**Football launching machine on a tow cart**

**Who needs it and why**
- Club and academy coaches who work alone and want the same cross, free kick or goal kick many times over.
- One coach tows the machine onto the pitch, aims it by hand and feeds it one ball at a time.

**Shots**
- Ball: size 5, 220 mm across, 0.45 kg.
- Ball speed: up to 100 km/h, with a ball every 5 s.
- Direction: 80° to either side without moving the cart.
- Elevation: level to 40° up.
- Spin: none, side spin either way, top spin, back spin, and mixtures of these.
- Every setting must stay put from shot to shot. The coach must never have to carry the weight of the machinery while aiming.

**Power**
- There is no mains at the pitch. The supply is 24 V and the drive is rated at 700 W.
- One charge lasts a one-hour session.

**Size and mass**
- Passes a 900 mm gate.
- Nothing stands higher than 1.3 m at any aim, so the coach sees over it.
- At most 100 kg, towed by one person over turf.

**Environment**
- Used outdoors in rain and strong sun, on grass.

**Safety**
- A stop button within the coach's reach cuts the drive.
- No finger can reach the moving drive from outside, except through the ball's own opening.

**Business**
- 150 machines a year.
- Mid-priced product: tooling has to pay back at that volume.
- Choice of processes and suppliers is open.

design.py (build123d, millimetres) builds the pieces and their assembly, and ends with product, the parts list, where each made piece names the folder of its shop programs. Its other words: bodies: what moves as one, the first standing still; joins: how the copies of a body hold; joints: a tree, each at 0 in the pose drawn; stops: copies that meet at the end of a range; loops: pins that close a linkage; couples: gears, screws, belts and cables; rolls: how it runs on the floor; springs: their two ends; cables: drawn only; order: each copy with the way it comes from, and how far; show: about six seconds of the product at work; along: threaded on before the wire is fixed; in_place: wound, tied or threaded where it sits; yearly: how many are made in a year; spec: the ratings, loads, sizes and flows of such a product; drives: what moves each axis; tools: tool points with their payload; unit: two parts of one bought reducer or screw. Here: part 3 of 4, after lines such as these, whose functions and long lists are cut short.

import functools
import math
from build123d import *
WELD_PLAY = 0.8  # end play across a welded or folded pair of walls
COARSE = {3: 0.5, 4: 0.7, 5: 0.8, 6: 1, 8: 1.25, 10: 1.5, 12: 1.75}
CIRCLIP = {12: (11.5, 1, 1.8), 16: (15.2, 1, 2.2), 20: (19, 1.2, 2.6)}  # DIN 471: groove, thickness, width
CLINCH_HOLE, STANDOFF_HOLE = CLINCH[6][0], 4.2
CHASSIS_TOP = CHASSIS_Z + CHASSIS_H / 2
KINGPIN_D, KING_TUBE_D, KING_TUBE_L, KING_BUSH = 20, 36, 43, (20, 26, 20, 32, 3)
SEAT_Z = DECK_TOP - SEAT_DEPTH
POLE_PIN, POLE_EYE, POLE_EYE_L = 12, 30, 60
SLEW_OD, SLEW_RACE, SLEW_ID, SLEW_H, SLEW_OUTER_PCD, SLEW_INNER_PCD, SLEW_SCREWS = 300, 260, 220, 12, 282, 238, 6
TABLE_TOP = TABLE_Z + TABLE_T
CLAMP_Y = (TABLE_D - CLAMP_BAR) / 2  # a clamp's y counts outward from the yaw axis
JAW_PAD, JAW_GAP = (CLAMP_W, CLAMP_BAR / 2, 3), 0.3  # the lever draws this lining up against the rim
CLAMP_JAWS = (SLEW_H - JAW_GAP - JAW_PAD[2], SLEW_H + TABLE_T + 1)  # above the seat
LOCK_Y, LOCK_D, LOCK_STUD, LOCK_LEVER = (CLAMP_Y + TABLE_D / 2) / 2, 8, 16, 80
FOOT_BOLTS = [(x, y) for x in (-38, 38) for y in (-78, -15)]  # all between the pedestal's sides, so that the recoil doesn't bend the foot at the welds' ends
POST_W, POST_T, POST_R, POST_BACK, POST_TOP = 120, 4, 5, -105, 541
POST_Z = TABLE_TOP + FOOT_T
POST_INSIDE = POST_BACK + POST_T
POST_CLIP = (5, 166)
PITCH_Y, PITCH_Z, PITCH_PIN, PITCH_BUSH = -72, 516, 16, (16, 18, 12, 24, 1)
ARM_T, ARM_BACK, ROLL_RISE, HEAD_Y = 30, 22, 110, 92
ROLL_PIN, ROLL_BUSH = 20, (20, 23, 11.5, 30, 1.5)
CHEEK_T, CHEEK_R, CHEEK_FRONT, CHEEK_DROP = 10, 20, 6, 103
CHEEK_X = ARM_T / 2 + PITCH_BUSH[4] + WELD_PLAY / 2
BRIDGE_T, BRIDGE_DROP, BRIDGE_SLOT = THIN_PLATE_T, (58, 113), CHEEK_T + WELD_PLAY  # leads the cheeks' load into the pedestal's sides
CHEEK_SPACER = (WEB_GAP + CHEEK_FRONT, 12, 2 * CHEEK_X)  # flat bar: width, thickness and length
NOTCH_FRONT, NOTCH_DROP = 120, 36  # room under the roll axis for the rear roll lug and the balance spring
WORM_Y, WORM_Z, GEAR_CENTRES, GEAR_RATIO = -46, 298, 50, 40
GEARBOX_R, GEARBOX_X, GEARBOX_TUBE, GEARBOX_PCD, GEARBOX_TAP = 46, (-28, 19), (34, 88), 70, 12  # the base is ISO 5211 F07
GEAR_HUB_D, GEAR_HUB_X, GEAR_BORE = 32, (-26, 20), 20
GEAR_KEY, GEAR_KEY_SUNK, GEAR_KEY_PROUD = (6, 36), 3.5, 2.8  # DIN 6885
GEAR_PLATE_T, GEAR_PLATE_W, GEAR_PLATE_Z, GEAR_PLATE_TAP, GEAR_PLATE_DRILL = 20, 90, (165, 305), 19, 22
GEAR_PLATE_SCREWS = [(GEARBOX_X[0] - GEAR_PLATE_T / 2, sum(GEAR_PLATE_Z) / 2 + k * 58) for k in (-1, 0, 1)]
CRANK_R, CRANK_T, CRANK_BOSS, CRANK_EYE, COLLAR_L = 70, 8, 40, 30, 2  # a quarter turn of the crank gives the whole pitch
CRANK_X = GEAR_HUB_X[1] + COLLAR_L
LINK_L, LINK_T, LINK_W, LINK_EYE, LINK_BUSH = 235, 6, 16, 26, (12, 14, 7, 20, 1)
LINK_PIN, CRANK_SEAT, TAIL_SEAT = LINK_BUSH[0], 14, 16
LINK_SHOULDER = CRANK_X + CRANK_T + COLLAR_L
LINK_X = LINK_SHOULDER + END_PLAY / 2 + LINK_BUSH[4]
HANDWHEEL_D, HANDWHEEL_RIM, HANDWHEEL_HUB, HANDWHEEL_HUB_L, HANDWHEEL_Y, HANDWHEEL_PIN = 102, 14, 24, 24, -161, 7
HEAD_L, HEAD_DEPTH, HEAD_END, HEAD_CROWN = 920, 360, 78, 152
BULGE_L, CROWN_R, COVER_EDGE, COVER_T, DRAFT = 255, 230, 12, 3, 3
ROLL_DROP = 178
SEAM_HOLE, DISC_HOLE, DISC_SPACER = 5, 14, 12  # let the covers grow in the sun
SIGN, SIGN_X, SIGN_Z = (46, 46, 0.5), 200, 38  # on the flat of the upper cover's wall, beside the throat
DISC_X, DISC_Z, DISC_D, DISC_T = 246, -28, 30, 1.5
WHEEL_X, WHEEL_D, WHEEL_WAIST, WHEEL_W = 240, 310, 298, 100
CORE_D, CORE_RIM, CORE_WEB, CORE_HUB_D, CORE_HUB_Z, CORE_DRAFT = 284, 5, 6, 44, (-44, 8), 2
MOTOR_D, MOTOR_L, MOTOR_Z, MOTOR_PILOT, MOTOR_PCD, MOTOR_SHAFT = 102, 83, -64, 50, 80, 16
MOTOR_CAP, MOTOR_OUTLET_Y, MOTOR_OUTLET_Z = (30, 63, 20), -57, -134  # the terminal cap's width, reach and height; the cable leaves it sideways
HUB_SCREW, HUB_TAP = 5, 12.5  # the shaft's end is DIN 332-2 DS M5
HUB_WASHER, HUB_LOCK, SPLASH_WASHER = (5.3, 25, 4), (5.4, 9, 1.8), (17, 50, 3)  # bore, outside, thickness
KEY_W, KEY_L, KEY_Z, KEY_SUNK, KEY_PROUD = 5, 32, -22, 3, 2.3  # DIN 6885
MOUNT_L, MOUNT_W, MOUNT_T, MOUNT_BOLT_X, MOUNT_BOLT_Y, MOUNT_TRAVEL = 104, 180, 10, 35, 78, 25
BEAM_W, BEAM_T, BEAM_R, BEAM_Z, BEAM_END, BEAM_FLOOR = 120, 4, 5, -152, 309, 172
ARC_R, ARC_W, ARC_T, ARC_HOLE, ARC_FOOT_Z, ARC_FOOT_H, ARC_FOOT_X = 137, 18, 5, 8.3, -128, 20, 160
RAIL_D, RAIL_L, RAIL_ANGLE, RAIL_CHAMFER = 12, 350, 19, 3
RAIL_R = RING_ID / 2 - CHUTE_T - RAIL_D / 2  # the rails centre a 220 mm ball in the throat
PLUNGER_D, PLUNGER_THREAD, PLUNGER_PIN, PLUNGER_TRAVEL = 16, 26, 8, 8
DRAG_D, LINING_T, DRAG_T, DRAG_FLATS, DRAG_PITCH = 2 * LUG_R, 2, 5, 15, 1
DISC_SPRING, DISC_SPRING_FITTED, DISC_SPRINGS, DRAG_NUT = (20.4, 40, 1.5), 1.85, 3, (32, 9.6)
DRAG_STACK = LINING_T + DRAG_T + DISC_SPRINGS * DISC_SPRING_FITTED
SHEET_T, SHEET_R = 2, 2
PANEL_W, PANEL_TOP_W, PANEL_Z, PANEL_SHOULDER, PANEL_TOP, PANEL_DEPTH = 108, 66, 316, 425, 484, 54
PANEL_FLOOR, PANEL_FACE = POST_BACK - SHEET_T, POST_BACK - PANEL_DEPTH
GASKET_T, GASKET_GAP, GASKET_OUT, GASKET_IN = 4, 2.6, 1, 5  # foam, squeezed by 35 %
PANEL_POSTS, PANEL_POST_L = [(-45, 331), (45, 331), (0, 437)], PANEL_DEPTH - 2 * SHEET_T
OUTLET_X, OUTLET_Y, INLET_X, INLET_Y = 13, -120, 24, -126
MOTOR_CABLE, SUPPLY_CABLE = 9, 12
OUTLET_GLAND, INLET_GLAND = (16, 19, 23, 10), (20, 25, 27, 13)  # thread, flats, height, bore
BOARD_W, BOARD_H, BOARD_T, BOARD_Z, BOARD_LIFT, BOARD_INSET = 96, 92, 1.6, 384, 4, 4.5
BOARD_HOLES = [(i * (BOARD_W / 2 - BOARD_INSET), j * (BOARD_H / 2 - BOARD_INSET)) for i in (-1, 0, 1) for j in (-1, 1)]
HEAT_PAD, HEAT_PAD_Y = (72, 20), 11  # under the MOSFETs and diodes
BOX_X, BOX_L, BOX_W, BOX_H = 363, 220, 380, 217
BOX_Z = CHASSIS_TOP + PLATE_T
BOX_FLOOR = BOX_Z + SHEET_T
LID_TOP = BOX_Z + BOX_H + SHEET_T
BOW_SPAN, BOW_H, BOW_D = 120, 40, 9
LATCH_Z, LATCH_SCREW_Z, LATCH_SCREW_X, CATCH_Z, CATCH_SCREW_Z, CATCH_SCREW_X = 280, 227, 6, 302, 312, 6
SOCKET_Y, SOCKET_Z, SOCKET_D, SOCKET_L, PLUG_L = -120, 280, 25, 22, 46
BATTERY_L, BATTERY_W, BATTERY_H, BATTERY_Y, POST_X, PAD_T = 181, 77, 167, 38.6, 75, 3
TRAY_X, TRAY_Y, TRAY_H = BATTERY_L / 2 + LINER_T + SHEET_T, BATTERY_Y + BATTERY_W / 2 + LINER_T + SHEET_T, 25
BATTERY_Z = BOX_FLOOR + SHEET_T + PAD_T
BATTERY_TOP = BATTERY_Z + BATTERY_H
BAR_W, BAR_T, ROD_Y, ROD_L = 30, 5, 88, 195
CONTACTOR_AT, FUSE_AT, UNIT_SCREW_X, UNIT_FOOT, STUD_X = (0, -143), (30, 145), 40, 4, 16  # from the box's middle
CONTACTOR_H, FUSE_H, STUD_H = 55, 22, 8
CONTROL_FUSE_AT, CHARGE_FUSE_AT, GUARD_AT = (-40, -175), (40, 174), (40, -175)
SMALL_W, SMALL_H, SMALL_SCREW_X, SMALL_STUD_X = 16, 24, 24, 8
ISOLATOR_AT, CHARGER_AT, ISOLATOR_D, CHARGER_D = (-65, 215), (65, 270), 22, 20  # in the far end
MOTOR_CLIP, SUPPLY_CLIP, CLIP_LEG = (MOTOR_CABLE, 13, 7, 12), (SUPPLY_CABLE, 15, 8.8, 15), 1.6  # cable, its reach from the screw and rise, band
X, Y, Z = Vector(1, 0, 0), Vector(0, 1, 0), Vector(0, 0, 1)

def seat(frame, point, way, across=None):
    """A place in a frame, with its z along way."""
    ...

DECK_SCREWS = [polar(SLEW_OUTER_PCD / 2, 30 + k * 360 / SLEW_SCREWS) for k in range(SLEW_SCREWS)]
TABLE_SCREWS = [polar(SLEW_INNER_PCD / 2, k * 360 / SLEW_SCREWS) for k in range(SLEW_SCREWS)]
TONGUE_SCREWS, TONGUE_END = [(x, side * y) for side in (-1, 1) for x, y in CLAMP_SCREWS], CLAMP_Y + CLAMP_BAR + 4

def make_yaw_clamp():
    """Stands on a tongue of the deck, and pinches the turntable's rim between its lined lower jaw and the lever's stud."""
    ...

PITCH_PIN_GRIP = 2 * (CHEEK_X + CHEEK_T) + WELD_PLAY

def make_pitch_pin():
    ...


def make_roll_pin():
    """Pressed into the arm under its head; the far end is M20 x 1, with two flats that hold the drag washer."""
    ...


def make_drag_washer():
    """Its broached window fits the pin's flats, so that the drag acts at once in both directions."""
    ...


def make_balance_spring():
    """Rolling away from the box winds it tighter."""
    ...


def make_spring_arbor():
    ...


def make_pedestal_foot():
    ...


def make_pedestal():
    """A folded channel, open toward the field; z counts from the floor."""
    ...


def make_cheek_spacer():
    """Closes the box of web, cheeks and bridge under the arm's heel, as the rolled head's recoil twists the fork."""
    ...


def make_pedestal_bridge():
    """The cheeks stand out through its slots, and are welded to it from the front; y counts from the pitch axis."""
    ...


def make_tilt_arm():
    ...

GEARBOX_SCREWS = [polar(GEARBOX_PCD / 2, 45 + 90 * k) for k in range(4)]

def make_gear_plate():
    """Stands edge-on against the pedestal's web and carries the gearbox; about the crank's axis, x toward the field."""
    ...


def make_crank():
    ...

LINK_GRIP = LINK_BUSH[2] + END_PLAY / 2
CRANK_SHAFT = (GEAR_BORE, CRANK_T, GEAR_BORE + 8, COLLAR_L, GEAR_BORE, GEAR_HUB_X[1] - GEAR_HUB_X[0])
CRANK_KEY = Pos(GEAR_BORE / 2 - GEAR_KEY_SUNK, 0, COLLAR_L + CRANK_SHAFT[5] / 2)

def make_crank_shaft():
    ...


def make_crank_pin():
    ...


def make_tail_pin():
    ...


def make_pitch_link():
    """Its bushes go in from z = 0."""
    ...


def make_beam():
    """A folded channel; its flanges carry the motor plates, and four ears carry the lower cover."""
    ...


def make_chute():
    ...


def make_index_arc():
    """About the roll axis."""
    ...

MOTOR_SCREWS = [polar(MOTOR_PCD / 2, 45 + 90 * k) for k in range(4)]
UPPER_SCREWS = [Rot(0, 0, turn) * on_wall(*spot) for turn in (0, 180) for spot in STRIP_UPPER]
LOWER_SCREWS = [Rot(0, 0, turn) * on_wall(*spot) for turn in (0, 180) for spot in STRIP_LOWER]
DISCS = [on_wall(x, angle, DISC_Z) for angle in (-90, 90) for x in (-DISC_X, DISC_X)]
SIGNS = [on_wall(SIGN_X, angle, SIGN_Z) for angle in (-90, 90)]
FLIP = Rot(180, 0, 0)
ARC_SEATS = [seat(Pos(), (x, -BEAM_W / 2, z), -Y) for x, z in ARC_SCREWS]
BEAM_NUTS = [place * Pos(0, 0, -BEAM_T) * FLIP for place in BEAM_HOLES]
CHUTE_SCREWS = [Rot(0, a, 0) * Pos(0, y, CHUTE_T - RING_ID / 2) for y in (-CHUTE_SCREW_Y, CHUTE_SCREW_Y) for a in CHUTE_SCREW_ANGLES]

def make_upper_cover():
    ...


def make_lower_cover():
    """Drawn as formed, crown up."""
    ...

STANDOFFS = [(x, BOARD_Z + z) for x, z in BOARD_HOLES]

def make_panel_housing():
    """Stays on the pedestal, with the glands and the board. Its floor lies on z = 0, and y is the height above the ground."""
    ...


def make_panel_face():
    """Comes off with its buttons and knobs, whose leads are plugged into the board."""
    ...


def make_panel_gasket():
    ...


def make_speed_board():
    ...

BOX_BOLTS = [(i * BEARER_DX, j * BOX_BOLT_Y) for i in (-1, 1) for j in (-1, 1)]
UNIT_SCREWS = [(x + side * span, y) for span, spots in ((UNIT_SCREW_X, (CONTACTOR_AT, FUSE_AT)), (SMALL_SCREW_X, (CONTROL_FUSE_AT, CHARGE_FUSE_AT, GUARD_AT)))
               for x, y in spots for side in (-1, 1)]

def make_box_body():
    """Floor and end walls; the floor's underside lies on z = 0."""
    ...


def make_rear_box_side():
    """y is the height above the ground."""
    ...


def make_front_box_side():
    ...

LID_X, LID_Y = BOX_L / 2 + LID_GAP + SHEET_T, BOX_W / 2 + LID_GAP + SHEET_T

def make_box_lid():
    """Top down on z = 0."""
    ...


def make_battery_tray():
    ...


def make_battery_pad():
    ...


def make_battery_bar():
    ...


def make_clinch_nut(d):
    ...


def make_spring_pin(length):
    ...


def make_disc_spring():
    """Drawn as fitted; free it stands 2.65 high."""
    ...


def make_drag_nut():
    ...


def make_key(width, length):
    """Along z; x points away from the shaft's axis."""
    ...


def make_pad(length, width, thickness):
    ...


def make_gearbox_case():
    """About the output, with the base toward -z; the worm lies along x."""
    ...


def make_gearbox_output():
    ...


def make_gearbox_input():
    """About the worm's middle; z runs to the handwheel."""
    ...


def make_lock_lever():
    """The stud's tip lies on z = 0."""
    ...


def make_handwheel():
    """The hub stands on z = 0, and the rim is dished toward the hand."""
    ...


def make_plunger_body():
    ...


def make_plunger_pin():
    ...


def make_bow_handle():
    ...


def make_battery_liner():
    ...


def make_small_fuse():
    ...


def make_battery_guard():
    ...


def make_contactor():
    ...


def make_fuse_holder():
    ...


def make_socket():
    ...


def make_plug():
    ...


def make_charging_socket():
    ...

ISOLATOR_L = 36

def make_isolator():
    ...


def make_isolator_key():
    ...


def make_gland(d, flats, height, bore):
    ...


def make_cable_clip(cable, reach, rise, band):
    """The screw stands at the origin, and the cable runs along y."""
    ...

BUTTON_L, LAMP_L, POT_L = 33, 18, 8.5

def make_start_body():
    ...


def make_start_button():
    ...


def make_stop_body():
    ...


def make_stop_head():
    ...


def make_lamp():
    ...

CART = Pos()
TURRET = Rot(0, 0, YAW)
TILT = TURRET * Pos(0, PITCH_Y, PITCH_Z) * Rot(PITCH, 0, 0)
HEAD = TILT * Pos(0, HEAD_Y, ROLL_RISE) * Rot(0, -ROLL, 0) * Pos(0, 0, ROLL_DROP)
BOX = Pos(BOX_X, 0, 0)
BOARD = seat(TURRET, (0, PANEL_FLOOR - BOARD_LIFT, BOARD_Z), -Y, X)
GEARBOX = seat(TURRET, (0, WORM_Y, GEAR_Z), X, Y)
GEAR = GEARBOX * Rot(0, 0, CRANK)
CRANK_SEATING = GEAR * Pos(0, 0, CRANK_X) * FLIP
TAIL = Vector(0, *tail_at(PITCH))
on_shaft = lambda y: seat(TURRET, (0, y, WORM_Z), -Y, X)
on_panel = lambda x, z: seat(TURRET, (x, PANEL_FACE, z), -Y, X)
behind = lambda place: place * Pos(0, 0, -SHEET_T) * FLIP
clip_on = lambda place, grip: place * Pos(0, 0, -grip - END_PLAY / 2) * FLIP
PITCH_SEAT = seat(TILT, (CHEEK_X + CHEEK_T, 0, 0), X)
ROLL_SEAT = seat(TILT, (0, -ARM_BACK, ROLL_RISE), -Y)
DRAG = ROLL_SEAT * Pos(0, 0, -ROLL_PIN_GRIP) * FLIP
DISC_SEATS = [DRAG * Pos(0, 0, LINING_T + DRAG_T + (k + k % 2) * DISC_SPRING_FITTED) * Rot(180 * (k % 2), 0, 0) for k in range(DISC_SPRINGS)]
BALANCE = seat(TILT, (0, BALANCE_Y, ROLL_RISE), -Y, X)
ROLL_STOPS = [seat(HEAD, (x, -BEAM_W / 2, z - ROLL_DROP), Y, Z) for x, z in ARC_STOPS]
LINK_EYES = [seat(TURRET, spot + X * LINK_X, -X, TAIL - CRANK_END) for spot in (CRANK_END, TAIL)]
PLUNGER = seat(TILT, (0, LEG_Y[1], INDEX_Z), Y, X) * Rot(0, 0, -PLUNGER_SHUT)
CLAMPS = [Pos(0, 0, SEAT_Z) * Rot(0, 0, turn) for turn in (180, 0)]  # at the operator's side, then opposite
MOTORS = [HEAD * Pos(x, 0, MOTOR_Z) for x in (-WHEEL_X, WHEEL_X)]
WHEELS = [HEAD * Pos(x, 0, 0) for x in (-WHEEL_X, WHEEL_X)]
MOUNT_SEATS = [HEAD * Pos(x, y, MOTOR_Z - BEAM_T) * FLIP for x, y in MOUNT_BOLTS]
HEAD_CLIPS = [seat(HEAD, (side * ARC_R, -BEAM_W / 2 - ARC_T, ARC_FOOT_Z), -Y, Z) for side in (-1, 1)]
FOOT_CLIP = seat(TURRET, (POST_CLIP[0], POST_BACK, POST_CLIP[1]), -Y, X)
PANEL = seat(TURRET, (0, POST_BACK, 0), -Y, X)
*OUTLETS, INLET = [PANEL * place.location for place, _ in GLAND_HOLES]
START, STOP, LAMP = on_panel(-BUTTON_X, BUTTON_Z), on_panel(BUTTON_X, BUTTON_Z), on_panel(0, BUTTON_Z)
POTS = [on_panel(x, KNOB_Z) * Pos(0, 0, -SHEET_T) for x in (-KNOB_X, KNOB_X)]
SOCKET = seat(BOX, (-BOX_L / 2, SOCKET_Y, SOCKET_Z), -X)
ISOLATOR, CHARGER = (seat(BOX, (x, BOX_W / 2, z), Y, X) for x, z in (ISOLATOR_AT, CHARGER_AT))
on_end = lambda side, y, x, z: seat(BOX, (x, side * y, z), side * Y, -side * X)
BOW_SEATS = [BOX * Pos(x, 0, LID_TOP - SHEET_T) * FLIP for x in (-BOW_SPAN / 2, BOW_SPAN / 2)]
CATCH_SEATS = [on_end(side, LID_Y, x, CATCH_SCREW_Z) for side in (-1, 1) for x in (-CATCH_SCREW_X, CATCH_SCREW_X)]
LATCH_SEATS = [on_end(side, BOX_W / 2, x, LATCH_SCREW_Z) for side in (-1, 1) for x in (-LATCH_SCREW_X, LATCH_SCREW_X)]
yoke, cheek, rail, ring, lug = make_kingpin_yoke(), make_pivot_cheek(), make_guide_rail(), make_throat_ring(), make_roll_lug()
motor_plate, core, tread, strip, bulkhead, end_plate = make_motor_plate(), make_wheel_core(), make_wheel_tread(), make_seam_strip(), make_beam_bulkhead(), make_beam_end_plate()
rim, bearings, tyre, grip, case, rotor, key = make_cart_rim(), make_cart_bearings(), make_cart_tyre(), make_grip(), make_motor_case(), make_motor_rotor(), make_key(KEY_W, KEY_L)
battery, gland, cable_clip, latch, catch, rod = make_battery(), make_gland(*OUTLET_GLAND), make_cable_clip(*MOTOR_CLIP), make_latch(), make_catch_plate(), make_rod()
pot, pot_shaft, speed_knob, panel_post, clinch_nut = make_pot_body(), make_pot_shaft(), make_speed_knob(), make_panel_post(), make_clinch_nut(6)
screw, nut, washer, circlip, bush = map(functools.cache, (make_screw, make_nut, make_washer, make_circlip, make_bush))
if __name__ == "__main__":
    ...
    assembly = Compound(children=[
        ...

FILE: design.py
        *[TURRET * Pos(x, y, TABLE_TOP) * screw("countersunk", 6, 25) for x, y in TABLE_SCREWS],  # Turntable screw
        *[place * make_yaw_clamp() for place in CLAMPS],  # Yaw clamp
        *[place * Pos(0, CLAMP_Y + JAW_PAD[1] / 2, CLAMP_JAWS[0]) * make_pad(*JAW_PAD) for place in CLAMPS],  # Jaw lining
        *[Pos(x, y, CHASSIS_TOP) * FLIP * screw("cap", 8, 16) for x, y in TONGUE_SCREWS],  # Clamp screw
        *[place * Pos(0, LOCK_Y, TABLE_TOP - SEAT_Z) * make_lock_lever() for place in CLAMPS],  # Yaw lock lever
        TURRET * Pos(0, 0, TABLE_TOP) * make_pedestal_foot(),  # Pedestal foot-1
        TURRET * make_pedestal(),  # Pedestal-1
        *[seat(TURRET, (x, PITCH_Y, PITCH_Z), X, Y) * cheek for x in (-CHEEK_X - CHEEK_T, CHEEK_X)],  # Pivot cheek
        seat(TURRET, (0, POST_INSIDE + CHEEK_SPACER[0] / 2, PITCH_Z - BRIDGE_DROP[0] + CHEEK_SPACER[1] / 2), X, Y) * make_cheek_spacer(),  # Cheek spacer-1
        seat(TURRET, (0, PITCH_Y, PITCH_Z), -Y, X) * make_pedestal_bridge(),  # Pedestal bridge-1
        *[TURRET * Pos(x, y, POST_Z) * washer(10.5, 20, 2) for x, y in FOOT_BOLTS],  # Foot washer
        *[TURRET * Pos(x, y, POST_Z + 2) * screw("hexagon", 10, 25) for x, y in FOOT_BOLTS],  # Foot bolt
        GEARBOX * Pos(0, 0, GEARBOX_X[0] - GEAR_PLATE_T) * make_gear_plate(),  # Gear plate-1
        *[seat(TURRET, (x, POST_BACK, z), -Y) * screw("button", 8, 20) for x, z in GEAR_PLATE_SCREWS],  # Gear plate screw
        GEARBOX * make_gearbox_case(),  # Gearbox case-1
        on_shaft(WORM_Y) * make_gearbox_input(),  # Gearbox input-1
        GEAR * make_gearbox_output(),  # Gearbox output-1
        *[GEARBOX * Pos(x, y, GEARBOX_X[0] - GEAR_PLATE_T) * FLIP * screw("button", 8, 30) for x, y in GEARBOX_SCREWS],  # Gearbox screw
        on_shaft(HANDWHEEL_Y) * make_handwheel(),  # Handwheel-1
        on_shaft(HANDWHEEL_Y - HANDWHEEL_PIN) * Rot(0, 90, 0) * make_spring_pin(HANDWHEEL_HUB),  # Handwheel pin-1
        GEAR * Pos(0, 0, CRANK_X) * make_crank(),  # Crank-1
        CRANK_SEATING * make_crank_shaft(),  # Crank shaft-1
        CRANK_SEATING * CRANK_KEY * make_key(*GEAR_KEY),  # Crank key-1
        clip_on(CRANK_SEATING * FLIP, COLLAR_L + CRANK_SHAFT[5]) * circlip(GEAR_BORE),  # Gear circlip-1
        GEAR * Pos(CRANK_R, 0, CRANK_X + CRANK_T) * make_crank_pin(),  # Crank pin-1
        seat(TURRET, TAIL + X * ARM_T / 2, X) * make_tail_pin(),  # Tail pin-1
        LINK_EYES[0] * make_pitch_link(),  # Pitch link-1
        *[place * bush(*LINK_BUSH) for place in LINK_EYES],  # Link bush
        *[clip_on(place, LINK_SHOULDER + LINK_GRIP - LINK_X) * circlip(LINK_PIN) for place in LINK_EYES],  # Link circlip
        seat(TILT, (0, 0, 0), X, Y) * make_tilt_arm(),  # Tilt arm-1
        *[seat(TILT, (side * ARM_T / 2, 0, 0), side * X) * bush(*PITCH_BUSH) for side in (-1, 1)],  # Pitch bush
        PITCH_SEAT * make_pitch_pin(),  # Pitch pin-1
        clip_on(PITCH_SEAT, PITCH_PIN_GRIP) * circlip(PITCH_PIN),  # Pitch circlip-1
        PLUNGER * make_plunger_body(),  # Index plunger body-1
        PLUNGER * make_plunger_pin(),  # Index plunger pin-1
        ROLL_SEAT * make_roll_pin(),  # Roll pin-1
        DRAG * washer(ROLL_PIN + 0.5, DRAG_D, LINING_T),  # Friction washer-1
        DRAG * Pos(0, 0, LINING_T) * make_drag_washer(),  # Drag washer-1
        *[place * make_disc_spring() for place in DISC_SEATS],  # Disc spring
        DRAG * Pos(0, 0, DRAG_STACK) * make_drag_nut(),  # Drag nut-1
        BALANCE * make_balance_spring(),  # Balance spring-1
        seat(TILT, (0, NOTCH_FRONT - WELD_PLAY, ROLL_RISE), -Y) * make_spring_arbor(),  # Spring arbor-1
        HEAD * make_beam(),  # Beam-1
        *[seat(HEAD, (side * BEAM_FLOOR, 0, 0), side * X, side * Y) * bulkhead for side in (-1, 1)],  # Beam bulkhead
        *[seat(HEAD, (side * BEAM_END, 0, 0), side * X, side * Y) * end_plate for side in (-1, 1)],  # Beam end plate
        HEAD * make_chute(),  # Chute-1
        *[seat(HEAD * Rot(0, a, 0), (0, 0, -RAIL_R), Y) * rail for a in (-RAIL_ANGLE, RAIL_ANGLE)],  # Guide rail
        *[HEAD * place * clinch_nut for place in BEAM_NUTS],  # Beam nut
        *[seat(HEAD, (0, side * BEAM_W / 2, -ROLL_DROP), -side * Y, side * X) * lug for side in (-1, 1)],  # Roll lug
        *[seat(HEAD, (0, side * BEAM_W / 2, -ROLL_DROP), -side * Y) * bush(*ROLL_BUSH) for side in (-1, 1)],  # Roll bush
        seat(HEAD, (0, -BEAM_W / 2, -ROLL_DROP), -Y, X) * make_index_arc(),  # Index arc-1
        *[HEAD * place * Pos(0, 0, ARC_T + CLIP_LEG * (1 - k % 2)) * screw("cap", 6, 16) for k, place in enumerate(ARC_SEATS)],  # Arc screw
        *[place * screw("cap", 6, 12) for place in ROLL_STOPS],  # Roll stop
        *[place * Pos(0, 0, -ARC_T) * FLIP * nut(6, 10, 5.2, 1.8) for place in ROLL_STOPS],  # Roll stop nut
        *[place * Pos(0, 0, MOUNT_T) * motor_plate for place in MOTORS],  # Motor plate
        *[place * case for place in MOTORS],  # Motor case
        *[place * rotor for place in MOTORS],  # Motor rotor
        *[place * Pos(x, y, MOUNT_T) * screw("countersunk", 6, 20) for place in MOTORS for x, y in MOTOR_SCREWS],  # Motor screw
        *[place * washer(8.4, 16, 1.6) for place in MOUNT_SEATS],  # Mount washer
        *[place * Pos(0, 0, 1.6) * screw("button", 8, 16) for place in MOUNT_SEATS],  # Mount bolt
        *[place * Pos(MOTOR_SHAFT / 2 - KEY_SUNK, 0, KEY_Z) * key for place in WHEELS],  # Wheel key
        *[place * Pos(0, 0, CORE_HUB_Z[0] - SPLASH_WASHER[2]) * washer(*SPLASH_WASHER) for place in WHEELS],  # Splash washer
        *[place * core for place in WHEELS],  # Wheel core
        *[place * tread for place in WHEELS],  # Wheel tread
        *[place * Pos(0, 0, CORE_HUB_Z[1]) * washer(*HUB_WASHER) for place in WHEELS],  # Wheel washer
        *[place * Pos(0, 0, CORE_HUB_Z[1] + HUB_WASHER[2]) * washer(*HUB_LOCK) for place in WHEELS],  # Wheel lock washer
        *[place * Pos(0, 0, CORE_HUB_Z[1] + HUB_WASHER[2] + HUB_LOCK[2]) * screw("cap", HUB_SCREW, 25) for place in WHEELS],  # Wheel screw
        *[seat(HEAD, (0, side * HEAD_DEPTH / 2, 0), side * Y, -side * X) * ring for side in (-1, 1)],  # Throat ring
        *[HEAD * place * screw("button", 5, 12) for place in CHUTE_SCREWS],  # Ring screw
        HEAD * FLIP * make_lower_cover(),  # Lower cover-1
        HEAD * make_upper_cover(),  # Upper cover-1
        *[HEAD * Rot(0, 0, turn) * strip for turn in (0, 180)],  # Seam strip
        *[HEAD * place * screw("button", 4, 8) for place in UPPER_SCREWS + LOWER_SCREWS],  # Seam screw
        *[HEAD * place * make_pad(*SIGN) for place in SIGNS],  # Warning sign
        *[HEAD * place * Pos(0, 0, -COVER_T) * washer(6.4, DISC_SPACER, COVER_T) for place in DISCS],  # Cover spacer
        *[HEAD * place * washer(6.4, DISC_D, DISC_T) for place in DISCS],  # Cover washer
        *[HEAD * place * Pos(0, 0, DISC_T) * screw("button", 6, 12) for place in DISCS],  # Cover screw
        *[place * cable_clip for place in HEAD_CLIPS],  # Cable clip
        FOOT_CLIP * make_cable_clip(*SUPPLY_CLIP),  # Supply clip-1
        FOOT_CLIP * Pos(0, 0, CLIP_LEG) * screw("button", 6, 10),  # Clip screw-1
        FOOT_CLIP * Pos(0, 0, -POST_T) * FLIP * clinch_nut,  # Clip nut-1
        PANEL * make_panel_housing(),  # Panel housing-1
        *[PANEL * Pos(x, z) * washer(3, STANDOFF_HOLE, SHEET_T + BOARD_LIFT) for x, z in STANDOFFS],  # Board standoff
        BOARD * Pos(0, HEAT_PAD_Y, -BOARD_LIFT) * make_pad(*HEAT_PAD, BOARD_LIFT),  # Heat pad-1
        BOARD * make_speed_board(),  # Speed board-1
        *[BOARD * Pos(x, y, BOARD_T) * screw("cap", 3, 6) for x, y in BOARD_HOLES],  # Board screw
        *[PANEL * Pos(x, z, SHEET_T) * panel_post for x, z in PANEL_POSTS],  # Panel post

        on_panel(0, 0) * Pos(0, 0, -SHEET_T - GASKET_T) * make_panel_gasket(),  # Panel gasket-1
        on_panel(0, 0) * Pos(0, 0, -SHEET_T) * make_panel_face(),  # Panel face-1
        *[on_panel(x, z) * screw("button", 4, 8) for x, z in PANEL_POSTS],  # Panel screw
        *[place * gland for place in OUTLETS],  # Gland
        *[behind(place) * nut(16, 20, 5) for place in OUTLETS],  # Gland nut
        INLET * make_gland(*INLET_GLAND),  # Inlet gland-1
        behind(INLET) * nut(20, 26, 6),  # Inlet nut-1
        START * make_start_body(),  # Start body-1
        START * make_start_button(),  # Start button-1
        behind(START) * nut(16, 18, 3),  # Start nut-1
        STOP * make_stop_body(),  # Stop body-1
        STOP * make_stop_head(),  # Stop head-1
        behind(STOP) * nut(16, 18, 3),  # Stop nut-1
        LAMP * make_lamp(),  # Lamp-1
        behind(LAMP) * nut(8, 10, 2),  # Lamp nut-1
        *[place * pot for place in POTS],  # Pot body
        *[place * pot_shaft for place in POTS],  # Pot shaft
        *[place * Pos(0, 0, SHEET_T) * nut(7, 10, 2.5) for place in POTS],  # Pot nut
        *[place * speed_knob for place in POTS],  # Speed knob
        BOX * Pos(0, 0, BOX_Z) * make_box_body(),  # Box body-1
        seat(BOX, (-BOX_L / 2, 0, 0), X, Y) * make_front_box_side(),  # Front box side-1
        seat(BOX, (BOX_L / 2 - SHEET_T, 0, 0), X, Y) * make_rear_box_side(),  # Rear box side-1
        *[BOX * Pos(x, y, BOX_FLOOR) * screw("button", 8, 10) for x, y in BOX_BOLTS],  # Box screw
        *[BOX * Pos(0, y, BOX_Z) * FLIP * clinch_nut for y in (-ROD_Y, ROD_Y)],  # Box nut
        BOX * Pos(0, 0, BOX_FLOOR) * make_battery_tray(),  # Battery tray-1
        BOX * Pos(0, 0, BATTERY_Z - PAD_T) * make_battery_pad(),  # Battery pad-1
        BOX * Pos(0, 0, BOX_FLOOR + TRAY_H) * make_battery_liner(),  # Battery liner-1
        *[BOX * Pos(0, y, BATTERY_Z) * battery for y in (-BATTERY_Y, BATTERY_Y)],  # Battery
        *[BOX * Pos(0, y, BOX_Z - 4 + ROD_L) * rod for y in (-ROD_Y, ROD_Y)],  # Battery rod
        BOX * Pos(0, 0, BATTERY_TOP) * make_battery_bar(),  # Battery bar-1
        *[BOX * Pos(0, y, BATTERY_TOP + BAR_T) * nut(6, 10, 5.2, 1.8) for y in (-ROD_Y, ROD_Y)],  # Battery nut
        BOX * Pos(*CONTACTOR_AT, BOX_FLOOR) * make_contactor(),  # Contactor-1
        BOX * Pos(*FUSE_AT, BOX_FLOOR) * make_fuse_holder(),  # Fuse holder-1
        *[BOX * Pos(x, y, BOX_FLOOR) * make_small_fuse() for x, y in (CONTROL_FUSE_AT, CHARGE_FUSE_AT)],  # Small fuse
        BOX * Pos(*GUARD_AT, BOX_FLOOR) * make_battery_guard(),  # Battery guard-1
        *[BOX * Pos(x, y, BOX_FLOOR + UNIT_FOOT) * screw("cap", 4, 12) for x, y in UNIT_SCREWS],  # Unit screw
        *[BOX * Pos(x, y, BOX_Z) * FLIP * nut(4, 7, 3.2, 1.8) for x, y in UNIT_SCREWS],  # Unit nut
        SOCKET * make_socket(),  # Socket-1
        behind(SOCKET) * nut(SOCKET_D, 30, 4),  # Socket nut-1
        SOCKET * Pos(0, 0, 3) * make_plug(),  # Plug-1
        ISOLATOR * make_isolator(),  # Isolator-1
        ISOLATOR * Pos(0, 0, 6) * make_isolator_key(),  # Isolator key-1
        behind(ISOLATOR) * nut(ISOLATOR_D, 28, 4),  # Isolator nut-1
        CHARGER * make_charging_socket(),  # Charging socket-1
        behind(CHARGER) * nut(CHARGER_D, 25, 4),  # Charging nut-1
        BOX * Pos(0, 0, LID_TOP) * FLIP * make_box_lid(),  # Box lid-1
        BOX * Pos(0, 0, LID_TOP) * make_bow_handle(),  # Lid handle-1
        *[place * washer(4.3, 9, 0.8) for place in BOW_SEATS],  # Handle seal
        *[place * Pos(0, 0, 0.8) * screw("button", 4, 10) for place in BOW_SEATS],  # Handle screw
        *[on_end(side, LID_Y, 0, CATCH_Z) * catch for side in (-1, 1)],  # Catch plate
        *[place * Pos(0, 0, 1) * screw("button", 3, 5) for place in CATCH_SEATS],  # Catch screw
        *[behind(place) * make_clinch_nut(3) for place in CATCH_SEATS],  # Catch nut
        *[on_end(side, BOX_W / 2, 0, LATCH_Z) * latch for side in (-1, 1)],  # Latch
        *[place * Pos(0, 0, 1.5) * screw("button", 4, 6) for place in LATCH_SEATS],  # Latch screw
        *[behind(place) * make_clinch_nut(4) for place in LATCH_SEATS],  # Latch nut
    ])


# ================================================================ product
def spot(frame, *point):
    return [round(v, 3) for v in (frame * Pos(*point)).position]


def aim(frame, way=Z):
    return [round(v, 6) for v in ((frame * Pos(Vector(way).normalized())).position - frame.position)]


def copies(name, last, first=1):
    return [f"{name}-{k}" for k in range(first, last + 1)]


def single(*names):
    return [f"{name}-1" for name in names]


def made(name, material, finish):
    return {name: {"folder": name.lower().replace(" ", "_"), "material": material, "finish": finish}}


def unit(name, material, finish, grams, *threads):
    return {"bought": name, "material": material, "finish": finish, "grams": grams, **({"threads": list(threads)} if threads else {})}


def thread(male, d, z0, z1, pitch=None, at=(0, 0)):
    return {"male": male, "d": d, "pitch": pitch or COARSE[d], "from": [*at, z0], "to": [*at, z1]}


def hinge(name, on, moves, frame, point, axis, kind="hinge", **more):
    return {"name": name, "type": kind, "on": on, "moves": moves, "at": spot(frame, *point), "axis": aim(frame, axis), **more}


def put(names, frame=CART, way=Z, travel=40, **more):
    return {"put": [names] if isinstance(names, str) else names, "from": aim(frame, way), "travel": travel, **more}


def put_each(name, places, travel=30, first=1):
    return [put(f"{name}-{k}", place, Z, travel) for k, place in enumerate(places, first)]


def put_round(names, frame, *moves):
    return {"put": names, "path": [[v * Vector(move).length for v in aim(frame, move)] for move in moves]}


def group(name, first, *steps):
    return {"group": name, "steps": [{"put": [first] if isinstance(first, str) else first}, *steps]}


def run(body, frame, radius, *corners):
    """Points of a cable that runs straight from corner to corner, with round bends."""
    points = [Vector(c) for c in corners]
    ways = [(b - a).normalized() for a, b in zip(points, points[1:])]
    through = [(points[0], ways[0])]
    for corner, into, out in zip(points[1:], ways, ways[1:]):
        reach = radius * math.tan(math.radians(into.get_angle(out)) / 2)
        through += [(corner - into * reach, into), (corner + out * reach, out)]
    through.append((points[-1], ways[-1]))
    return [[body, spot(frame, p), aim(frame, w)] for k, (p, w) in enumerate(through) if k == 0 or (p - through[k - 1][0]).length > 2]


def by(body, frame, point, way):
    return [body, spot(frame, point), aim(frame, way)]


def wire(d, colour, body, frame, *corners):
    return {"d": d, "finish": f"{colour} rubber", "through": run(body, frame, 3.4 * d, *corners)}


def jumper(colour, a, b, rise=20):
    """A thin lead in the box, from one upright terminal to another."""
    top = max(a[2], b[2]) + rise
    return wire(2, colour, "cart", BOX, a, (*a[:2], top), (*b[:2], top), b)


def stud(unit_at, side):
    return unit_at[0] + side * SMALL_STUD_X, unit_at[1], BOX_FLOOR + SMALL_H + STUD_H


def panel_wire(colour, *corners):
    return wire(1.5, colour, "turntable", TURRET, *corners)


STEEL, ALU, ALU_SHEET, STAINLESS = "mild steel S235", "aluminium 6061-T6", "aluminium 5052-H32", "stainless steel 304"
STRONG_STEEL, STRONG_STAINLESS = "structural steel S355", "stainless steel 420"
WHITE, BARE = "white paint", "aluminium"
CART_WHEEL = "ribbed pneumatic cart wheel 260 x 85 on a bolted steel rim, two ball bearings, hub 20 x 75, 150 kg"
SLEWING_RING = "wire-race ball slewing ring bearing 300 x 220 x 12, sealed, tilting moment 1 kN m"
MOTOR = "enclosed permanent-magnet DC motor 24 V 350 W, 3000 rpm, 19 A, sealed ball bearings, keyed shaft 16"
WORM_GEARBOX = "sealed self-locking quarter-turn worm gearbox 40:1, 250 N m, with stop screws, base ISO 5211 F07, keyed bore 20, input shaft 12, IP67"
INDEX_PLUNGER = "cam-action index plunger M16x1.5, pin 8, travel 8, screw-in side lever, with rest position"
GLAND = "nylon dome gland M16 x 1.5 with locknut, for cable to 10 mm, IP68"
LARGE_GLAND = "nylon dome gland M20 x 1.5 with locknut, for cable to 13 mm, IP68"
START_BUTTON = "black momentary start button for a 16 mm hole, 1 NO, 3 A, IP65"
STOP_BUTTON = "emergency stop button 16 mm, 24 mm head, twist release, 1 NC, 3 A"
PILOT_LAMP = "panel indicator lamp 8 mm, LED, 24 V DC, green"
POT = "sealed panel potentiometer 10k linear, body 16.5, bush M7, 6 mm D shaft"
CONNECTOR = "keyed circular power connector M25, 2 x 70 A and 3 signal pins, IP67"
ISOLATOR_SWITCH = "battery isolator switch 24 V 100 A, M22"
CHARGING_SOCKET = "charging socket M20, 3 pins, 24 V 5 A, with break contact"
TOGGLE_LATCH = "toggle latch 80 x 25, raised wire bail, black, 750 N"
circlip_unit = lambda d: unit(f"shaft circlip DIN 471 {d} x {CIRCLIP[d][1]}", "spring steel", "blackened steel", round(d / 18, 1))
bush_name = lambda size: "{} x {} x {}, flange {} x {}".format(*size)
composite_bush = lambda size, grams: unit("flanged composite bush {} x {} x {}, flange {}".format(*size), "mild steel strip with sintered bronze and PTFE lining", "tin-plated steel", grams)

WHEEL_NAMES = ("near rear wheel", "far rear wheel", "near front wheel", "far front wheel")
STUD_Z, RUN_Z = BATTERY_TOP + STUD_H, BATTERY_TOP + 30  # battery terminals, and the level at which leads cross the box
CONTACTOR_Z, FUSE_Z = BOX_FLOOR + CONTACTOR_H + STUD_H, BOX_FLOOR + FUSE_H + STUD_H
PINS_X, ISOLATOR_Y, CHARGER_Y = SOCKET_L - BOX_L / 2, BOX_W / 2 - ISOLATOR_L, BOX_W / 2 - SOCKET_L
BOARD_Y, TABS_Y = PANEL_FLOOR - BOARD_LIFT - BOARD_T, PANEL_FACE + BUTTON_L
CLIP_Y, CLIP_Z = -BEAM_W / 2 - ARC_T - MOTOR_CLIP[2], ARC_FOOT_Z - MOTOR_CLIP[1]
FOOT_X, FOOT_CLIP_Y = POST_CLIP[0] - SUPPLY_CLIP[1], POST_BACK - SUPPLY_CLIP[2]
SHEATH_Z = PANEL_Z + 11  # the supply cable's cores leave its sheath here


def on_board(place, x=0, z=0, rise=0):
    return place[0] + x, BOARD_Y - rise, BOARD_Z + place[1] + z


def motor_cable(side, loop):
    """From a motor flat along the beam, across behind the roll pin, and down through the gland on the other side into its terminal."""
    along_beam = run("head", HEAD, 28, (side * (WHEEL_X - MOTOR_CAP[0] / 2), MOTOR_OUTLET_Y, MOTOR_OUTLET_Z), (side * (WHEEL_X - MOTOR_CAP[0]), MOTOR_OUTLET_Y, MOTOR_OUTLET_Z),
                     (side * 180, CLIP_Y, CLIP_Z), (side * 110, CLIP_Y, CLIP_Z), (side * 50, -81, -153), (side * 25, -120, -157))
    into_panel = run("turntable", TURRET, 28, (-side * OUTLET_X, OUTLET_Y, PANEL_TOP + 25), (-side * OUTLET_X, OUTLET_Y, BOARD_Z + BOARD_H / 2 - 2))
    return {"d": MOTOR_CABLE, "finish": "black rubber", "through": along_beam + loop + into_panel}


def face_lead(colour, start, plug, step):
    """From the panel's face to a plug on the board, in a hanging loop that lets the face come off."""
    end = on_board(plug, z=step, rise=7)
    return panel_wire(colour, start, (start[0], start[1] + 6, start[2] - 2), (start[0] + step, -146, 400), (start[0] + step, -146, 372 + step), (end[0] + step, -134, 372 + step), (end[0], -132 - step, end[2]), end)


product = {
    "name": "Two-wheel football launcher",
    "yearly": 150,
    "pieces": {
        **made("Chassis tube", STEEL, WHITE), **made("Rear axle tube", STEEL, WHITE), **made("Front axle tube", STEEL, WHITE),
        **made("Drop plate", STEEL, WHITE), **made("Stub axle", STEEL, WHITE), **made("Nose plate", STEEL, WHITE),
        **made("Deck", STEEL, WHITE), **made("Deck rib", STEEL, WHITE), **made("Box bearer", STEEL, WHITE),
        **made("Kingpin tube", STEEL, WHITE), **made("Kingpin yoke", STEEL, WHITE), **made("Pole lug", STEEL, WHITE), **made("Pole stop", STEEL, WHITE),
        **made("Pole eye", STEEL, WHITE), **made("Pole", STRONG_STEEL, WHITE), **made("Pole handle", STEEL, WHITE), **made("Yaw clamp", STEEL, WHITE),
        **made("Kingpin", STAINLESS, "stainless steel"), **made("Pole pin", STAINLESS, "stainless steel"), **made("Pitch pin", STAINLESS, "stainless steel"),
        **made("Roll pin", STAINLESS, "stainless steel"), **made("Crank pin", STRONG_STAINLESS, "stainless steel"), **made("Tail pin", STRONG_STAINLESS, "stainless steel"),
        **made("Drag washer", STAINLESS, "stainless steel"), **made("Balance spring", "spring steel", "zinc steel"), **made("Spring arbor", "acetal (POM)", "black plastic"),
        **made("Pedestal bridge", STEEL, WHITE),
        **made("Turntable", ALU, WHITE), **made("Pedestal foot", STEEL, WHITE), **made("Pedestal", STEEL, WHITE), **made("Pivot cheek", STEEL, WHITE),
        **made("Gear plate", ALU, BARE), **made("Crank", STRONG_STEEL, "zinc steel"), **made("Crank shaft", STRONG_STEEL, "zinc steel"),
        **made("Pitch link", STEEL, "zinc steel"), **made("Tilt arm", ALU, BARE), **made("Beam bulkhead", ALU_SHEET, BARE), **made("Beam end plate", ALU_SHEET, BARE),
        **made("Beam", ALU_SHEET, BARE), **made("Chute", ALU_SHEET, BARE), **made("Guide rail", ALU, BARE), **made("Throat ring", ALU, BARE),
        **made("Roll lug", ALU_SHEET, BARE), **made("Index arc", STAINLESS, "stainless steel"), **made("Motor plate", ALU, BARE),
        **made("Wheel core", "aluminium A356", BARE), **made("Wheel tread", "rubber NR", "black rubber"),
        **made("Upper cover", "ASA", "#16181c plastic"), **made("Lower cover", "ASA", "#16181c plastic"), **made("Seam strip", ALU_SHEET, BARE),
        **made("Panel housing", ALU_SHEET, WHITE), **made("Panel face", ALU_SHEET, WHITE), **made("Panel gasket", "foam", "grey rubber"), **made("Speed board", "FR4", "green plastic"),
        **made("Box body", ALU_SHEET, WHITE), **made("Front box side", ALU_SHEET, WHITE), **made("Rear box side", ALU_SHEET, WHITE), **made("Box lid", ALU_SHEET, WHITE),
        **made("Battery tray", ALU_SHEET, WHITE), **made("Battery pad", "rubber EPDM", "black rubber"), **made("Battery bar", ALU, BARE),
        **made("Cheek spacer", STEEL, WHITE),
        "Cart rim": unit(CART_WHEEL, "mild steel S235", "#b4bcc4 paint", 814),
        "Cart bearings": unit(CART_WHEEL, "bearing steel", "steel", 242),
        "Cart tyre": unit(CART_WHEEL, "rubber", "black rubber", 1080),
        "Kingpin bush": unit("flanged sintered bush " + bush_name(KING_BUSH), "sintered bronze", "bronze", 35),
        "Pitch bush": composite_bush(PITCH_BUSH, 6.3), "Roll bush": composite_bush(ROLL_BUSH, 12), "Link bush": composite_bush(LINK_BUSH, 3.4),
        "Kingpin circlip": circlip_unit(KINGPIN_D), "Pole circlip": circlip_unit(POLE_PIN), "Gear circlip": circlip_unit(GEAR_BORE),
        "Link circlip": circlip_unit(LINK_PIN), "Pitch circlip": circlip_unit(PITCH_PIN),
        "Gearbox case": unit(WORM_GEARBOX, "aluminium A380", "grey paint", 700, *[thread(False, 8, GEARBOX_X[0], GEARBOX_X[0] + GEARBOX_TAP, at=p) for p in GEARBOX_SCREWS]),
        "Gearbox output": unit(WORM_GEARBOX, "ductile iron", "blackened steel", 560),
        "Gearbox input": unit(WORM_GEARBOX, "stainless steel 420", "stainless steel", 220),
        "Crank key": unit("parallel key DIN6885 A 6 x 6 x 36", "steel C45", "steel", 10),
        "Jaw lining": unit("moulded brake lining 36 x 20 x 3", "phenolic", "dark grey plastic", 4),
        "Friction washer": unit("friction washer 50 x 20.5 x 2, moulded brake lining", "phenolic", "dark grey plastic", 6),
        "Disc spring": unit("disc spring 40 x 20.4 x 1.5 of DIN 2093 series B, pressed 0.8 as fitted", "spring steel 51CrV4", "blackened steel", 11),
        "Drag nut": unit("self-locking slotted shaft nut GUK M20 x 1, 32 x 9.6", "steel", "zinc steel", 30, thread(False, ROLL_PIN, 0, DRAG_NUT[1] - 3, DRAG_PITCH)),
        "Handwheel pin": unit("slotted spring pin ISO 8752 4 x 24", "spring steel", "blackened steel", 1.4),
        "Grip": unit("rubber hand grip 28 x 95 for a 16 tube", "rubber", "black rubber", 45),
        "Pole plug": unit("soft ribbed end plug for tube 25 x 2.5", "TPE", "black rubber", 5),
        "Slewing outer ring": unit(SLEWING_RING, "aluminium", "aluminium", 650, *[thread(False, 6, 0, SLEW_H - 1, at=p) for p in DECK_SCREWS]),
        "Slewing inner ring": unit(SLEWING_RING, "aluminium", "aluminium", 650, *[thread(False, 6, 1, SLEW_H, at=p) for p in TABLE_SCREWS]),
        "Yaw lock lever": unit("flat adjustable clamping lever 80, M8x16 stud with brass tip", "zinc steel", "#d8dbde paint", 80, thread(True, LOCK_D, 1, LOCK_STUD)),
        "Handwheel": unit("spoked handwheel 100, bore 12, DIN 950", "aluminium", "black paint", 160),
        "Index plunger body": unit(INDEX_PLUNGER, "zinc steel", "zinc steel", 62, thread(True, PLUNGER_D, -1, -PLUNGER_THREAD, 1.5)),
        "Index plunger pin": unit(INDEX_PLUNGER, "hardened steel", "black plastic", 38),
        "Motor case": unit(MOTOR, "steel", "#a9adb0 paint", 2000, *[thread(False, 6, 0, -12, at=p) for p in MOTOR_SCREWS]),
        "Motor rotor": unit(MOTOR, "steel", "steel", 900, thread(False, HUB_SCREW, -MOTOR_Z, -MOTOR_Z - HUB_TAP)),
        "Wheel key": unit("parallel key DIN6885 A 5 x 5 x 32", "steel C45", "steel", 6),
        "Splash washer": unit("large washer ISO 7093 M16, 17 x 50 x 3", "mild steel", "zinc steel", 41),
        "Wheel washer": unit("hardened shaft end washer 5.3 x 25 x 4", "hardened steel", "blackened steel", 15),
        "Wheel lock washer": unit("wedge lock washer pair DIN 25201 for M5, 5.4 x 9 x 1.8", "hardened steel", "zinc steel", 0.5),
        "Cover spacer": unit("steel spacer ring 6.4 x 12 x 3", "mild steel", "zinc steel", 1.9),
        "Cover washer": unit("large or penny washer M6, 30 x 1.5, zinc steel", "mild steel", "#f0f0f0 paint", 8),
        "Cable clip": unit("P-clip 9 mm, band 12 wide, rubber-lined steel, M6", "zinc steel", "black rubber", 6),
        "Supply clip": unit("rubber-lined steel P-clip for a 12 mm cable, 15 wide, M6", "zinc steel", "black rubber", 9),
        "Heat pad": unit("soft insulating thermal gap pad 72 x 20, 3 W/mK, 4.5 thick before the board presses it", "silicone", "grey rubber", 18),
        "Panel post": unit("hexagon standoff M4 x 50, male-female, brass", "brass", "nickel", 17, thread(True, 4, 0, -8), thread(False, 4, PANEL_POST_L, PANEL_POST_L - 9)),
        "Gland": unit(GLAND, "PA6", "black plastic", 7, thread(True, 16, 0, -8, 1.5)),
        "Gland nut": unit(GLAND, "PA6", "black plastic", 1.3, thread(False, 16, 0, 5, 1.5)),
        "Inlet gland": unit(LARGE_GLAND, "PA6", "black plastic", 12, thread(True, 20, 0, -10, 1.5)),
        "Inlet nut": unit(LARGE_GLAND, "PA6", "black plastic", 2, thread(False, 20, 0, 6, 1.5)),
        "Start body": unit(START_BUTTON, "stainless steel 304", "black paint", 14, thread(True, 16, 0, -15, 1)),
        "Start button": unit(START_BUTTON, "PA6", "black plastic", 2),
        "Start nut": unit(START_BUTTON, "brass", "nickel", 2.4, thread(False, 16, 0, 3, 1)),
        "Stop body": unit(STOP_BUTTON, "PA6", "black plastic", 10, thread(True, 16, 0, -10, 1)),
        "Stop head": unit(STOP_BUTTON, "PA6", "red plastic", 5),
        "Stop nut": unit(STOP_BUTTON, "PA6", "grey plastic", 1.5, thread(False, 16, 0, 3, 1)),
        "Lamp": unit(PILOT_LAMP, "brass", "nickel", 4.5, thread(True, 8, 0, -16, 0.75)),
        "Lamp nut": unit(PILOT_LAMP, "brass", "nickel", 0.6, thread(False, 8, 0, 2, 0.75)),
        "Pot body": unit(POT, "zinc steel", "zinc steel", 6.5, thread(True, 7, 1, 7, 0.75)),
        "Pot shaft": unit(POT, "aluminium", "aluminium", 1.6),
        "Pot nut": unit(POT, "brass", "nickel", 0.8, thread(False, 7, 0, 2.5, 0.75)),
        "Speed knob": unit("control knob for shaft 6 mm D, 20 x 18, skirt 27", "ABS", "dark grey plastic", 4),
        "Battery": unit("sealed lead battery 12 V 20 Ah, 181 x 77 x 167", "ABS", "dark grey plastic", 6000),
        "Battery liner": unit("self-adhesive EPDM foam tape 15 x 3", "foam", "black rubber", 4),
        "Contactor": unit("DC contactor, coil 24 V with diode, 1 NO 80 A and auxiliary 1 NO", "PA6", "black plastic", 280),
        "Fuse holder": unit("bolt-in fuse 50 A 32 V in its covered holder", "PA6", "black plastic", 60),
        "Small fuse": unit("blade fuse 5 A 32 V in its surface-mounted holder", "PA6", "black plastic", 15),
        "Battery guard": unit("undervoltage relay 24 V, opens under 21 V, 1 NO 5 A", "PA6", "grey plastic", 25),
        "Socket": unit(CONNECTOR, "PA6", "white plastic", 40, thread(True, SOCKET_D, 0, -12, 1)),
        "Socket nut": unit(CONNECTOR, "PA6", "white plastic", 3, thread(False, SOCKET_D, 0, 4, 1)),
        "Plug": unit(CONNECTOR, "PA6", "white plastic", 50),
        "Isolator": unit(ISOLATOR_SWITCH, "PA6", "black plastic", 90, thread(True, ISOLATOR_D, 0, -12, 1.5)),
        "Isolator key": unit(ISOLATOR_SWITCH, "PA6", "red plastic", 12),
        "Isolator nut": unit(ISOLATOR_SWITCH, "PA6", "black plastic", 4, thread(False, ISOLATOR_D, 0, 4, 1.5)),
        "Charging socket": unit(CHARGING_SOCKET, "PA6", "black plastic", 20, thread(True, CHARGER_D, 0, -12, 1)),
        "Charging nut": unit(CHARGING_SOCKET, "PA6", "black plastic", 3, thread(False, CHARGER_D, 0, 4, 1)),
        "Lid handle": unit("bow handle 120 x 40, M4", "aluminium", "aluminium", 35, *[thread(False, 4, 0, 12, at=(x, 0)) for x in (-BOW_SPAN / 2, BOW_SPAN / 2)]),
        "Latch": unit(TOGGLE_LATCH, "zinc steel", "dark grey paint", 35),
        "Catch plate": unit("catch plate for toggle latch, 20 wide", "zinc steel", "zinc steel", 4),
        "Warning sign": unit("self-adhesive warning sign 46 x 46, hand drawn in by rollers, for outdoor use", "PVC", "yellow plastic", 1.5),
        "Seam screw": {"bought": "ISO7380 M4x8"}, "Handle seal": {"bought": "NYLON M4"},
        **{name: {"bought": size, "finish": "zinc steel"} for name, size in {
            "Axle washer": "ISO7089 M12", "Axle nut": "ISO7040 M12", "Deck screw": "ISO4762 M6x14", "Yaw stop": "ISO4762 M8x16", "Yaw peg": "ISO4762 M8x12",
            "Yaw stop nut": "ISO7040 M8", "Clamp screw": "ISO4762 M8x16", "Roll stop nut": "ISO7040 M6", "Clip nut": "CLINCH M6", "Catch nut": "CLINCH M3",
            "Turntable screw": "ISO10642 M6x25", "Foot washer": "ISO7089 M10", "Foot bolt": "ISO4017 M10x25", "Gear plate screw": "ISO7380 M8x20", "Gearbox screw": "ISO7380 M8x30",
            "Beam nut": "CLINCH M6", "Arc screw": "ISO4762 M6x16", "Roll stop": "ISO4762 M6x12", "Motor screw": "ISO10642 M6x20",
            "Mount washer": "ISO7089 M8", "Mount bolt": "ISO7380 M8x16", "Wheel screw": "ISO4762 M5x25", "Ring screw": "ISO7380 M5x12",
            "Cover screw": "ISO7380 M6x12", "Clip screw": "ISO7380 M6x10", "Board standoff": "STANDOFF M3x6", "Board screw": "ISO4762 M3x6", "Panel screw": "ISO7380 M4x8",
            "Box screw": "ISO7380 M8x10", "Box nut": "CLINCH M6", "Battery rod": f"ROD M6x{ROD_L}", "Battery nut": "ISO7040 M6", "Unit screw": "ISO4762 M4x12",
            "Unit nut": "ISO10511 M4", "Handle screw": "ISO7380 M4x10", "Catch screw": "ISO7380 M3x5", "Latch screw": "ISO7380 M4x6", "Latch nut": "CLINCH M4"}.items()},
    },
    "bodies": {
        "cart": ["Chassis tube-1"],
        "front axle": [*single("Front axle tube", "Kingpin tube", "Pole stop", "Pole pin", "Pole circlip"), *[c for n in ("Kingpin yoke", "Kingpin bush", "Pole lug") for c in copies(n, 2)],
                       *[c for n in ("Drop plate", "Stub axle", "Cart bearings", "Axle washer", "Axle nut") for c in copies(n, 4, 3)]],
        "pole": [*single("Pole", "Pole eye", "Pole handle", "Pole plug"), *copies("Grip", 2)],
        **{name: [f"Cart rim-{k}", f"Cart tyre-{k}"] for k, name in enumerate(WHEEL_NAMES, 1)},
        "turntable": [*single("Slewing inner ring", "Turntable", "Yaw peg", "Pedestal foot", "Pedestal", "Cheek spacer", "Pedestal bridge", "Gear plate", "Gearbox case", "Pitch pin", "Pitch circlip",
                              "Speed board", "Heat pad", "Panel gasket", "Panel housing", "Panel face", "Inlet gland", "Inlet nut", "Start body", "Start nut", "Stop body", "Stop nut",
                              "Lamp", "Lamp nut", "Supply clip", "Clip screw", "Clip nut"),
                      *[c for n, count in (("Turntable screw", 6), ("Pivot cheek", 2), ("Foot washer", 4), ("Foot bolt", 4), ("Gear plate screw", 3), ("Gearbox screw", 4), ("Board standoff", 6),
                                           ("Board screw", 6), ("Panel post", 3), ("Panel screw", 3), ("Gland", 2), ("Gland nut", 2), ("Pot body", 2), ("Pot nut", 2)) for c in copies(n, count)]],
        "yaw lock": ["Yaw lock lever-1"], "far yaw lock": ["Yaw lock lever-2"],
        "worm": single("Gearbox input", "Handwheel", "Handwheel pin"),
        "worm wheel": single("Gearbox output", "Crank", "Crank shaft", "Crank key", "Gear circlip", "Crank pin", "Link circlip"),
        "link": ["Pitch link-1", *copies("Link bush", 2)],
        "tilt arm": [*single("Tilt arm", "Index plunger body", "Roll pin", "Friction washer", "Drag washer", "Drag nut", "Balance spring", "Spring arbor", "Tail pin"),
                     *copies("Disc spring", DISC_SPRINGS), *copies("Pitch bush", 2), "Link circlip-2"],
        "index pin": ["Index plunger pin-1"],
        "head": [*single("Beam", "Chute", "Index arc", "Lower cover", "Upper cover"),
                 *[c for n in ("Beam bulkhead", "Beam end plate", "Guide rail", "Roll lug", "Roll bush", "Roll stop", "Roll stop nut", "Motor plate", "Motor case", "Throat ring", "Seam strip",
                               "Cable clip", "Warning sign") for c in copies(n, 2)],
                 *[c for n, count in (("Beam nut", 8), ("Arc screw", 4), ("Motor screw", 8), ("Mount washer", 8), ("Mount bolt", 8), ("Ring screw", 6),
                                      ("Seam screw", 16), ("Cover spacer", 4), ("Cover washer", 4), ("Cover screw", 4)) for c in copies(n, count)]],
        **{f"wheel {side}": [f"{n}-{k}" for n in ("Motor rotor", "Splash washer", "Wheel key", "Wheel core", "Wheel tread", "Wheel washer", "Wheel lock washer", "Wheel screw")] for k, side in enumerate("AB", 1)},
        **{f"knob {side}": [f"Pot shaft-{k}", f"Speed knob-{k}"] for k, side in enumerate("AB", 1)},
        "start": ["Start button-1"], "stop": ["Stop head-1"], "isolator": ["Isolator key-1"],
    },
    "joins": [  # MIG welds in steel, TIG welds in aluminium
        *[[c, "Chassis tube-1", "weld"] for c in (*single("Rear axle tube", "Deck"), *copies("Nose plate", 2), *copies("Deck rib", 4), *copies("Box bearer", 2))],
        *[[c, "Deck-1", "weld"] for c in copies("Deck rib", 4)],
        *[[c, "Rear axle tube-1", "weld"] for c in copies("Drop plate", 2)],
        *[[c, "Front axle tube-1", "weld"] for c in ("Kingpin tube-1", *copies("Kingpin yoke", 2), *copies("Pole lug", 2), *copies("Drop plate", 4, 3))],
        *[[f"{a}-{k}", f"{b}-1", "weld"] for k in (1, 2) for a, b in (("Kingpin yoke", "Kingpin tube"), ("Pole lug", "Pole stop"), ("Pivot cheek", "Pedestal bridge"),
                                                                   ("Roll lug", "Beam"), ("Beam bulkhead", "Beam"), ("Beam end plate", "Beam"))],
        ["Crank shaft-1", "Crank-1", "weld"],
        *[[f"Stub axle-{k}", f"Drop plate-{k}", "weld"] for k in range(1, 5)],
        *[[c, "Pole-1", "weld"] for c in single("Pole eye", "Pole handle")],
        *[[c, "Pedestal-1", "weld"] for c in ("Pedestal foot-1", "Pedestal bridge-1", *copies("Pivot cheek", 2))],
        *[[c, "Cheek spacer-1", "weld"] for c in ("Pedestal-1", "Pedestal bridge-1", *copies("Pivot cheek", 2))],
        *[[c, "Chute-1", "weld"] for c in ("Beam-1", *copies("Guide rail", 2))],
        *[[c, "Box body-1", "weld"] for c in single("Front box side", "Rear box side", "Battery tray")],
        *[[c, "Battery tray-1", "glue"] for c in single("Battery pad", "Battery liner")],
        ["Panel gasket-1", "Panel face-1", "glue"], ["Heat pad-1", "Panel housing-1", "glue"], *[[f"Jaw lining-{k}", f"Yaw clamp-{k}", "glue"] for k in (1, 2)],
        *[[c, "Upper cover-1", "glue"] for c in copies("Warning sign", 2)],
        *[[c, base, "press"] for base, some in (("Kingpin tube-1", copies("Kingpin bush", 2)), ("Pitch link-1", copies("Link bush", 2)),
                                                ("Nose plate-1", ["Kingpin-1"]), ("Pole lug-1", ["Pole pin-1"]), ("Pivot cheek-2", ["Pitch pin-1"]), ("Tilt arm-1", [*copies("Pitch bush", 2), "Tail pin-1", "Roll pin-1"]),
                                                ("Crank-1", ["Crank pin-1"]), ("Handwheel-1", ["Handwheel pin-1"]), ("Beam-1", copies("Beam nut", 8)),
                                                ("Pedestal-1", ["Clip nut-1"]), ("Panel housing-1", copies("Board standoff", 6)), ("Box body-1", copies("Box nut", 2) + copies("Latch nut", 4)),
                                                ("Box lid-1", copies("Catch nut", 4)), ("Pole handle-1", copies("Grip", 2)), ("Pole-1", ["Pole plug-1"])) for c in some],
        *[[f"{a}-{k}", f"{b}-{k}", how] for k in (1, 2) for a, b, how in (("Roll bush", "Roll lug", "press"), ("Speed knob", "Pot shaft", "press"), ("Wheel tread", "Wheel core", "overmould"))],
        *[[f"{a}-1", f"{b}-1", "snap"] for a, b in (("Kingpin circlip", "Kingpin"), ("Gear circlip", "Crank shaft"), ("Pitch circlip", "Pitch pin"), ("Pole circlip", "Pole pin"),
                                                    ("Link circlip", "Crank pin"))],
        ["Link circlip-2", "Tail pin-1", "snap"],
    ],
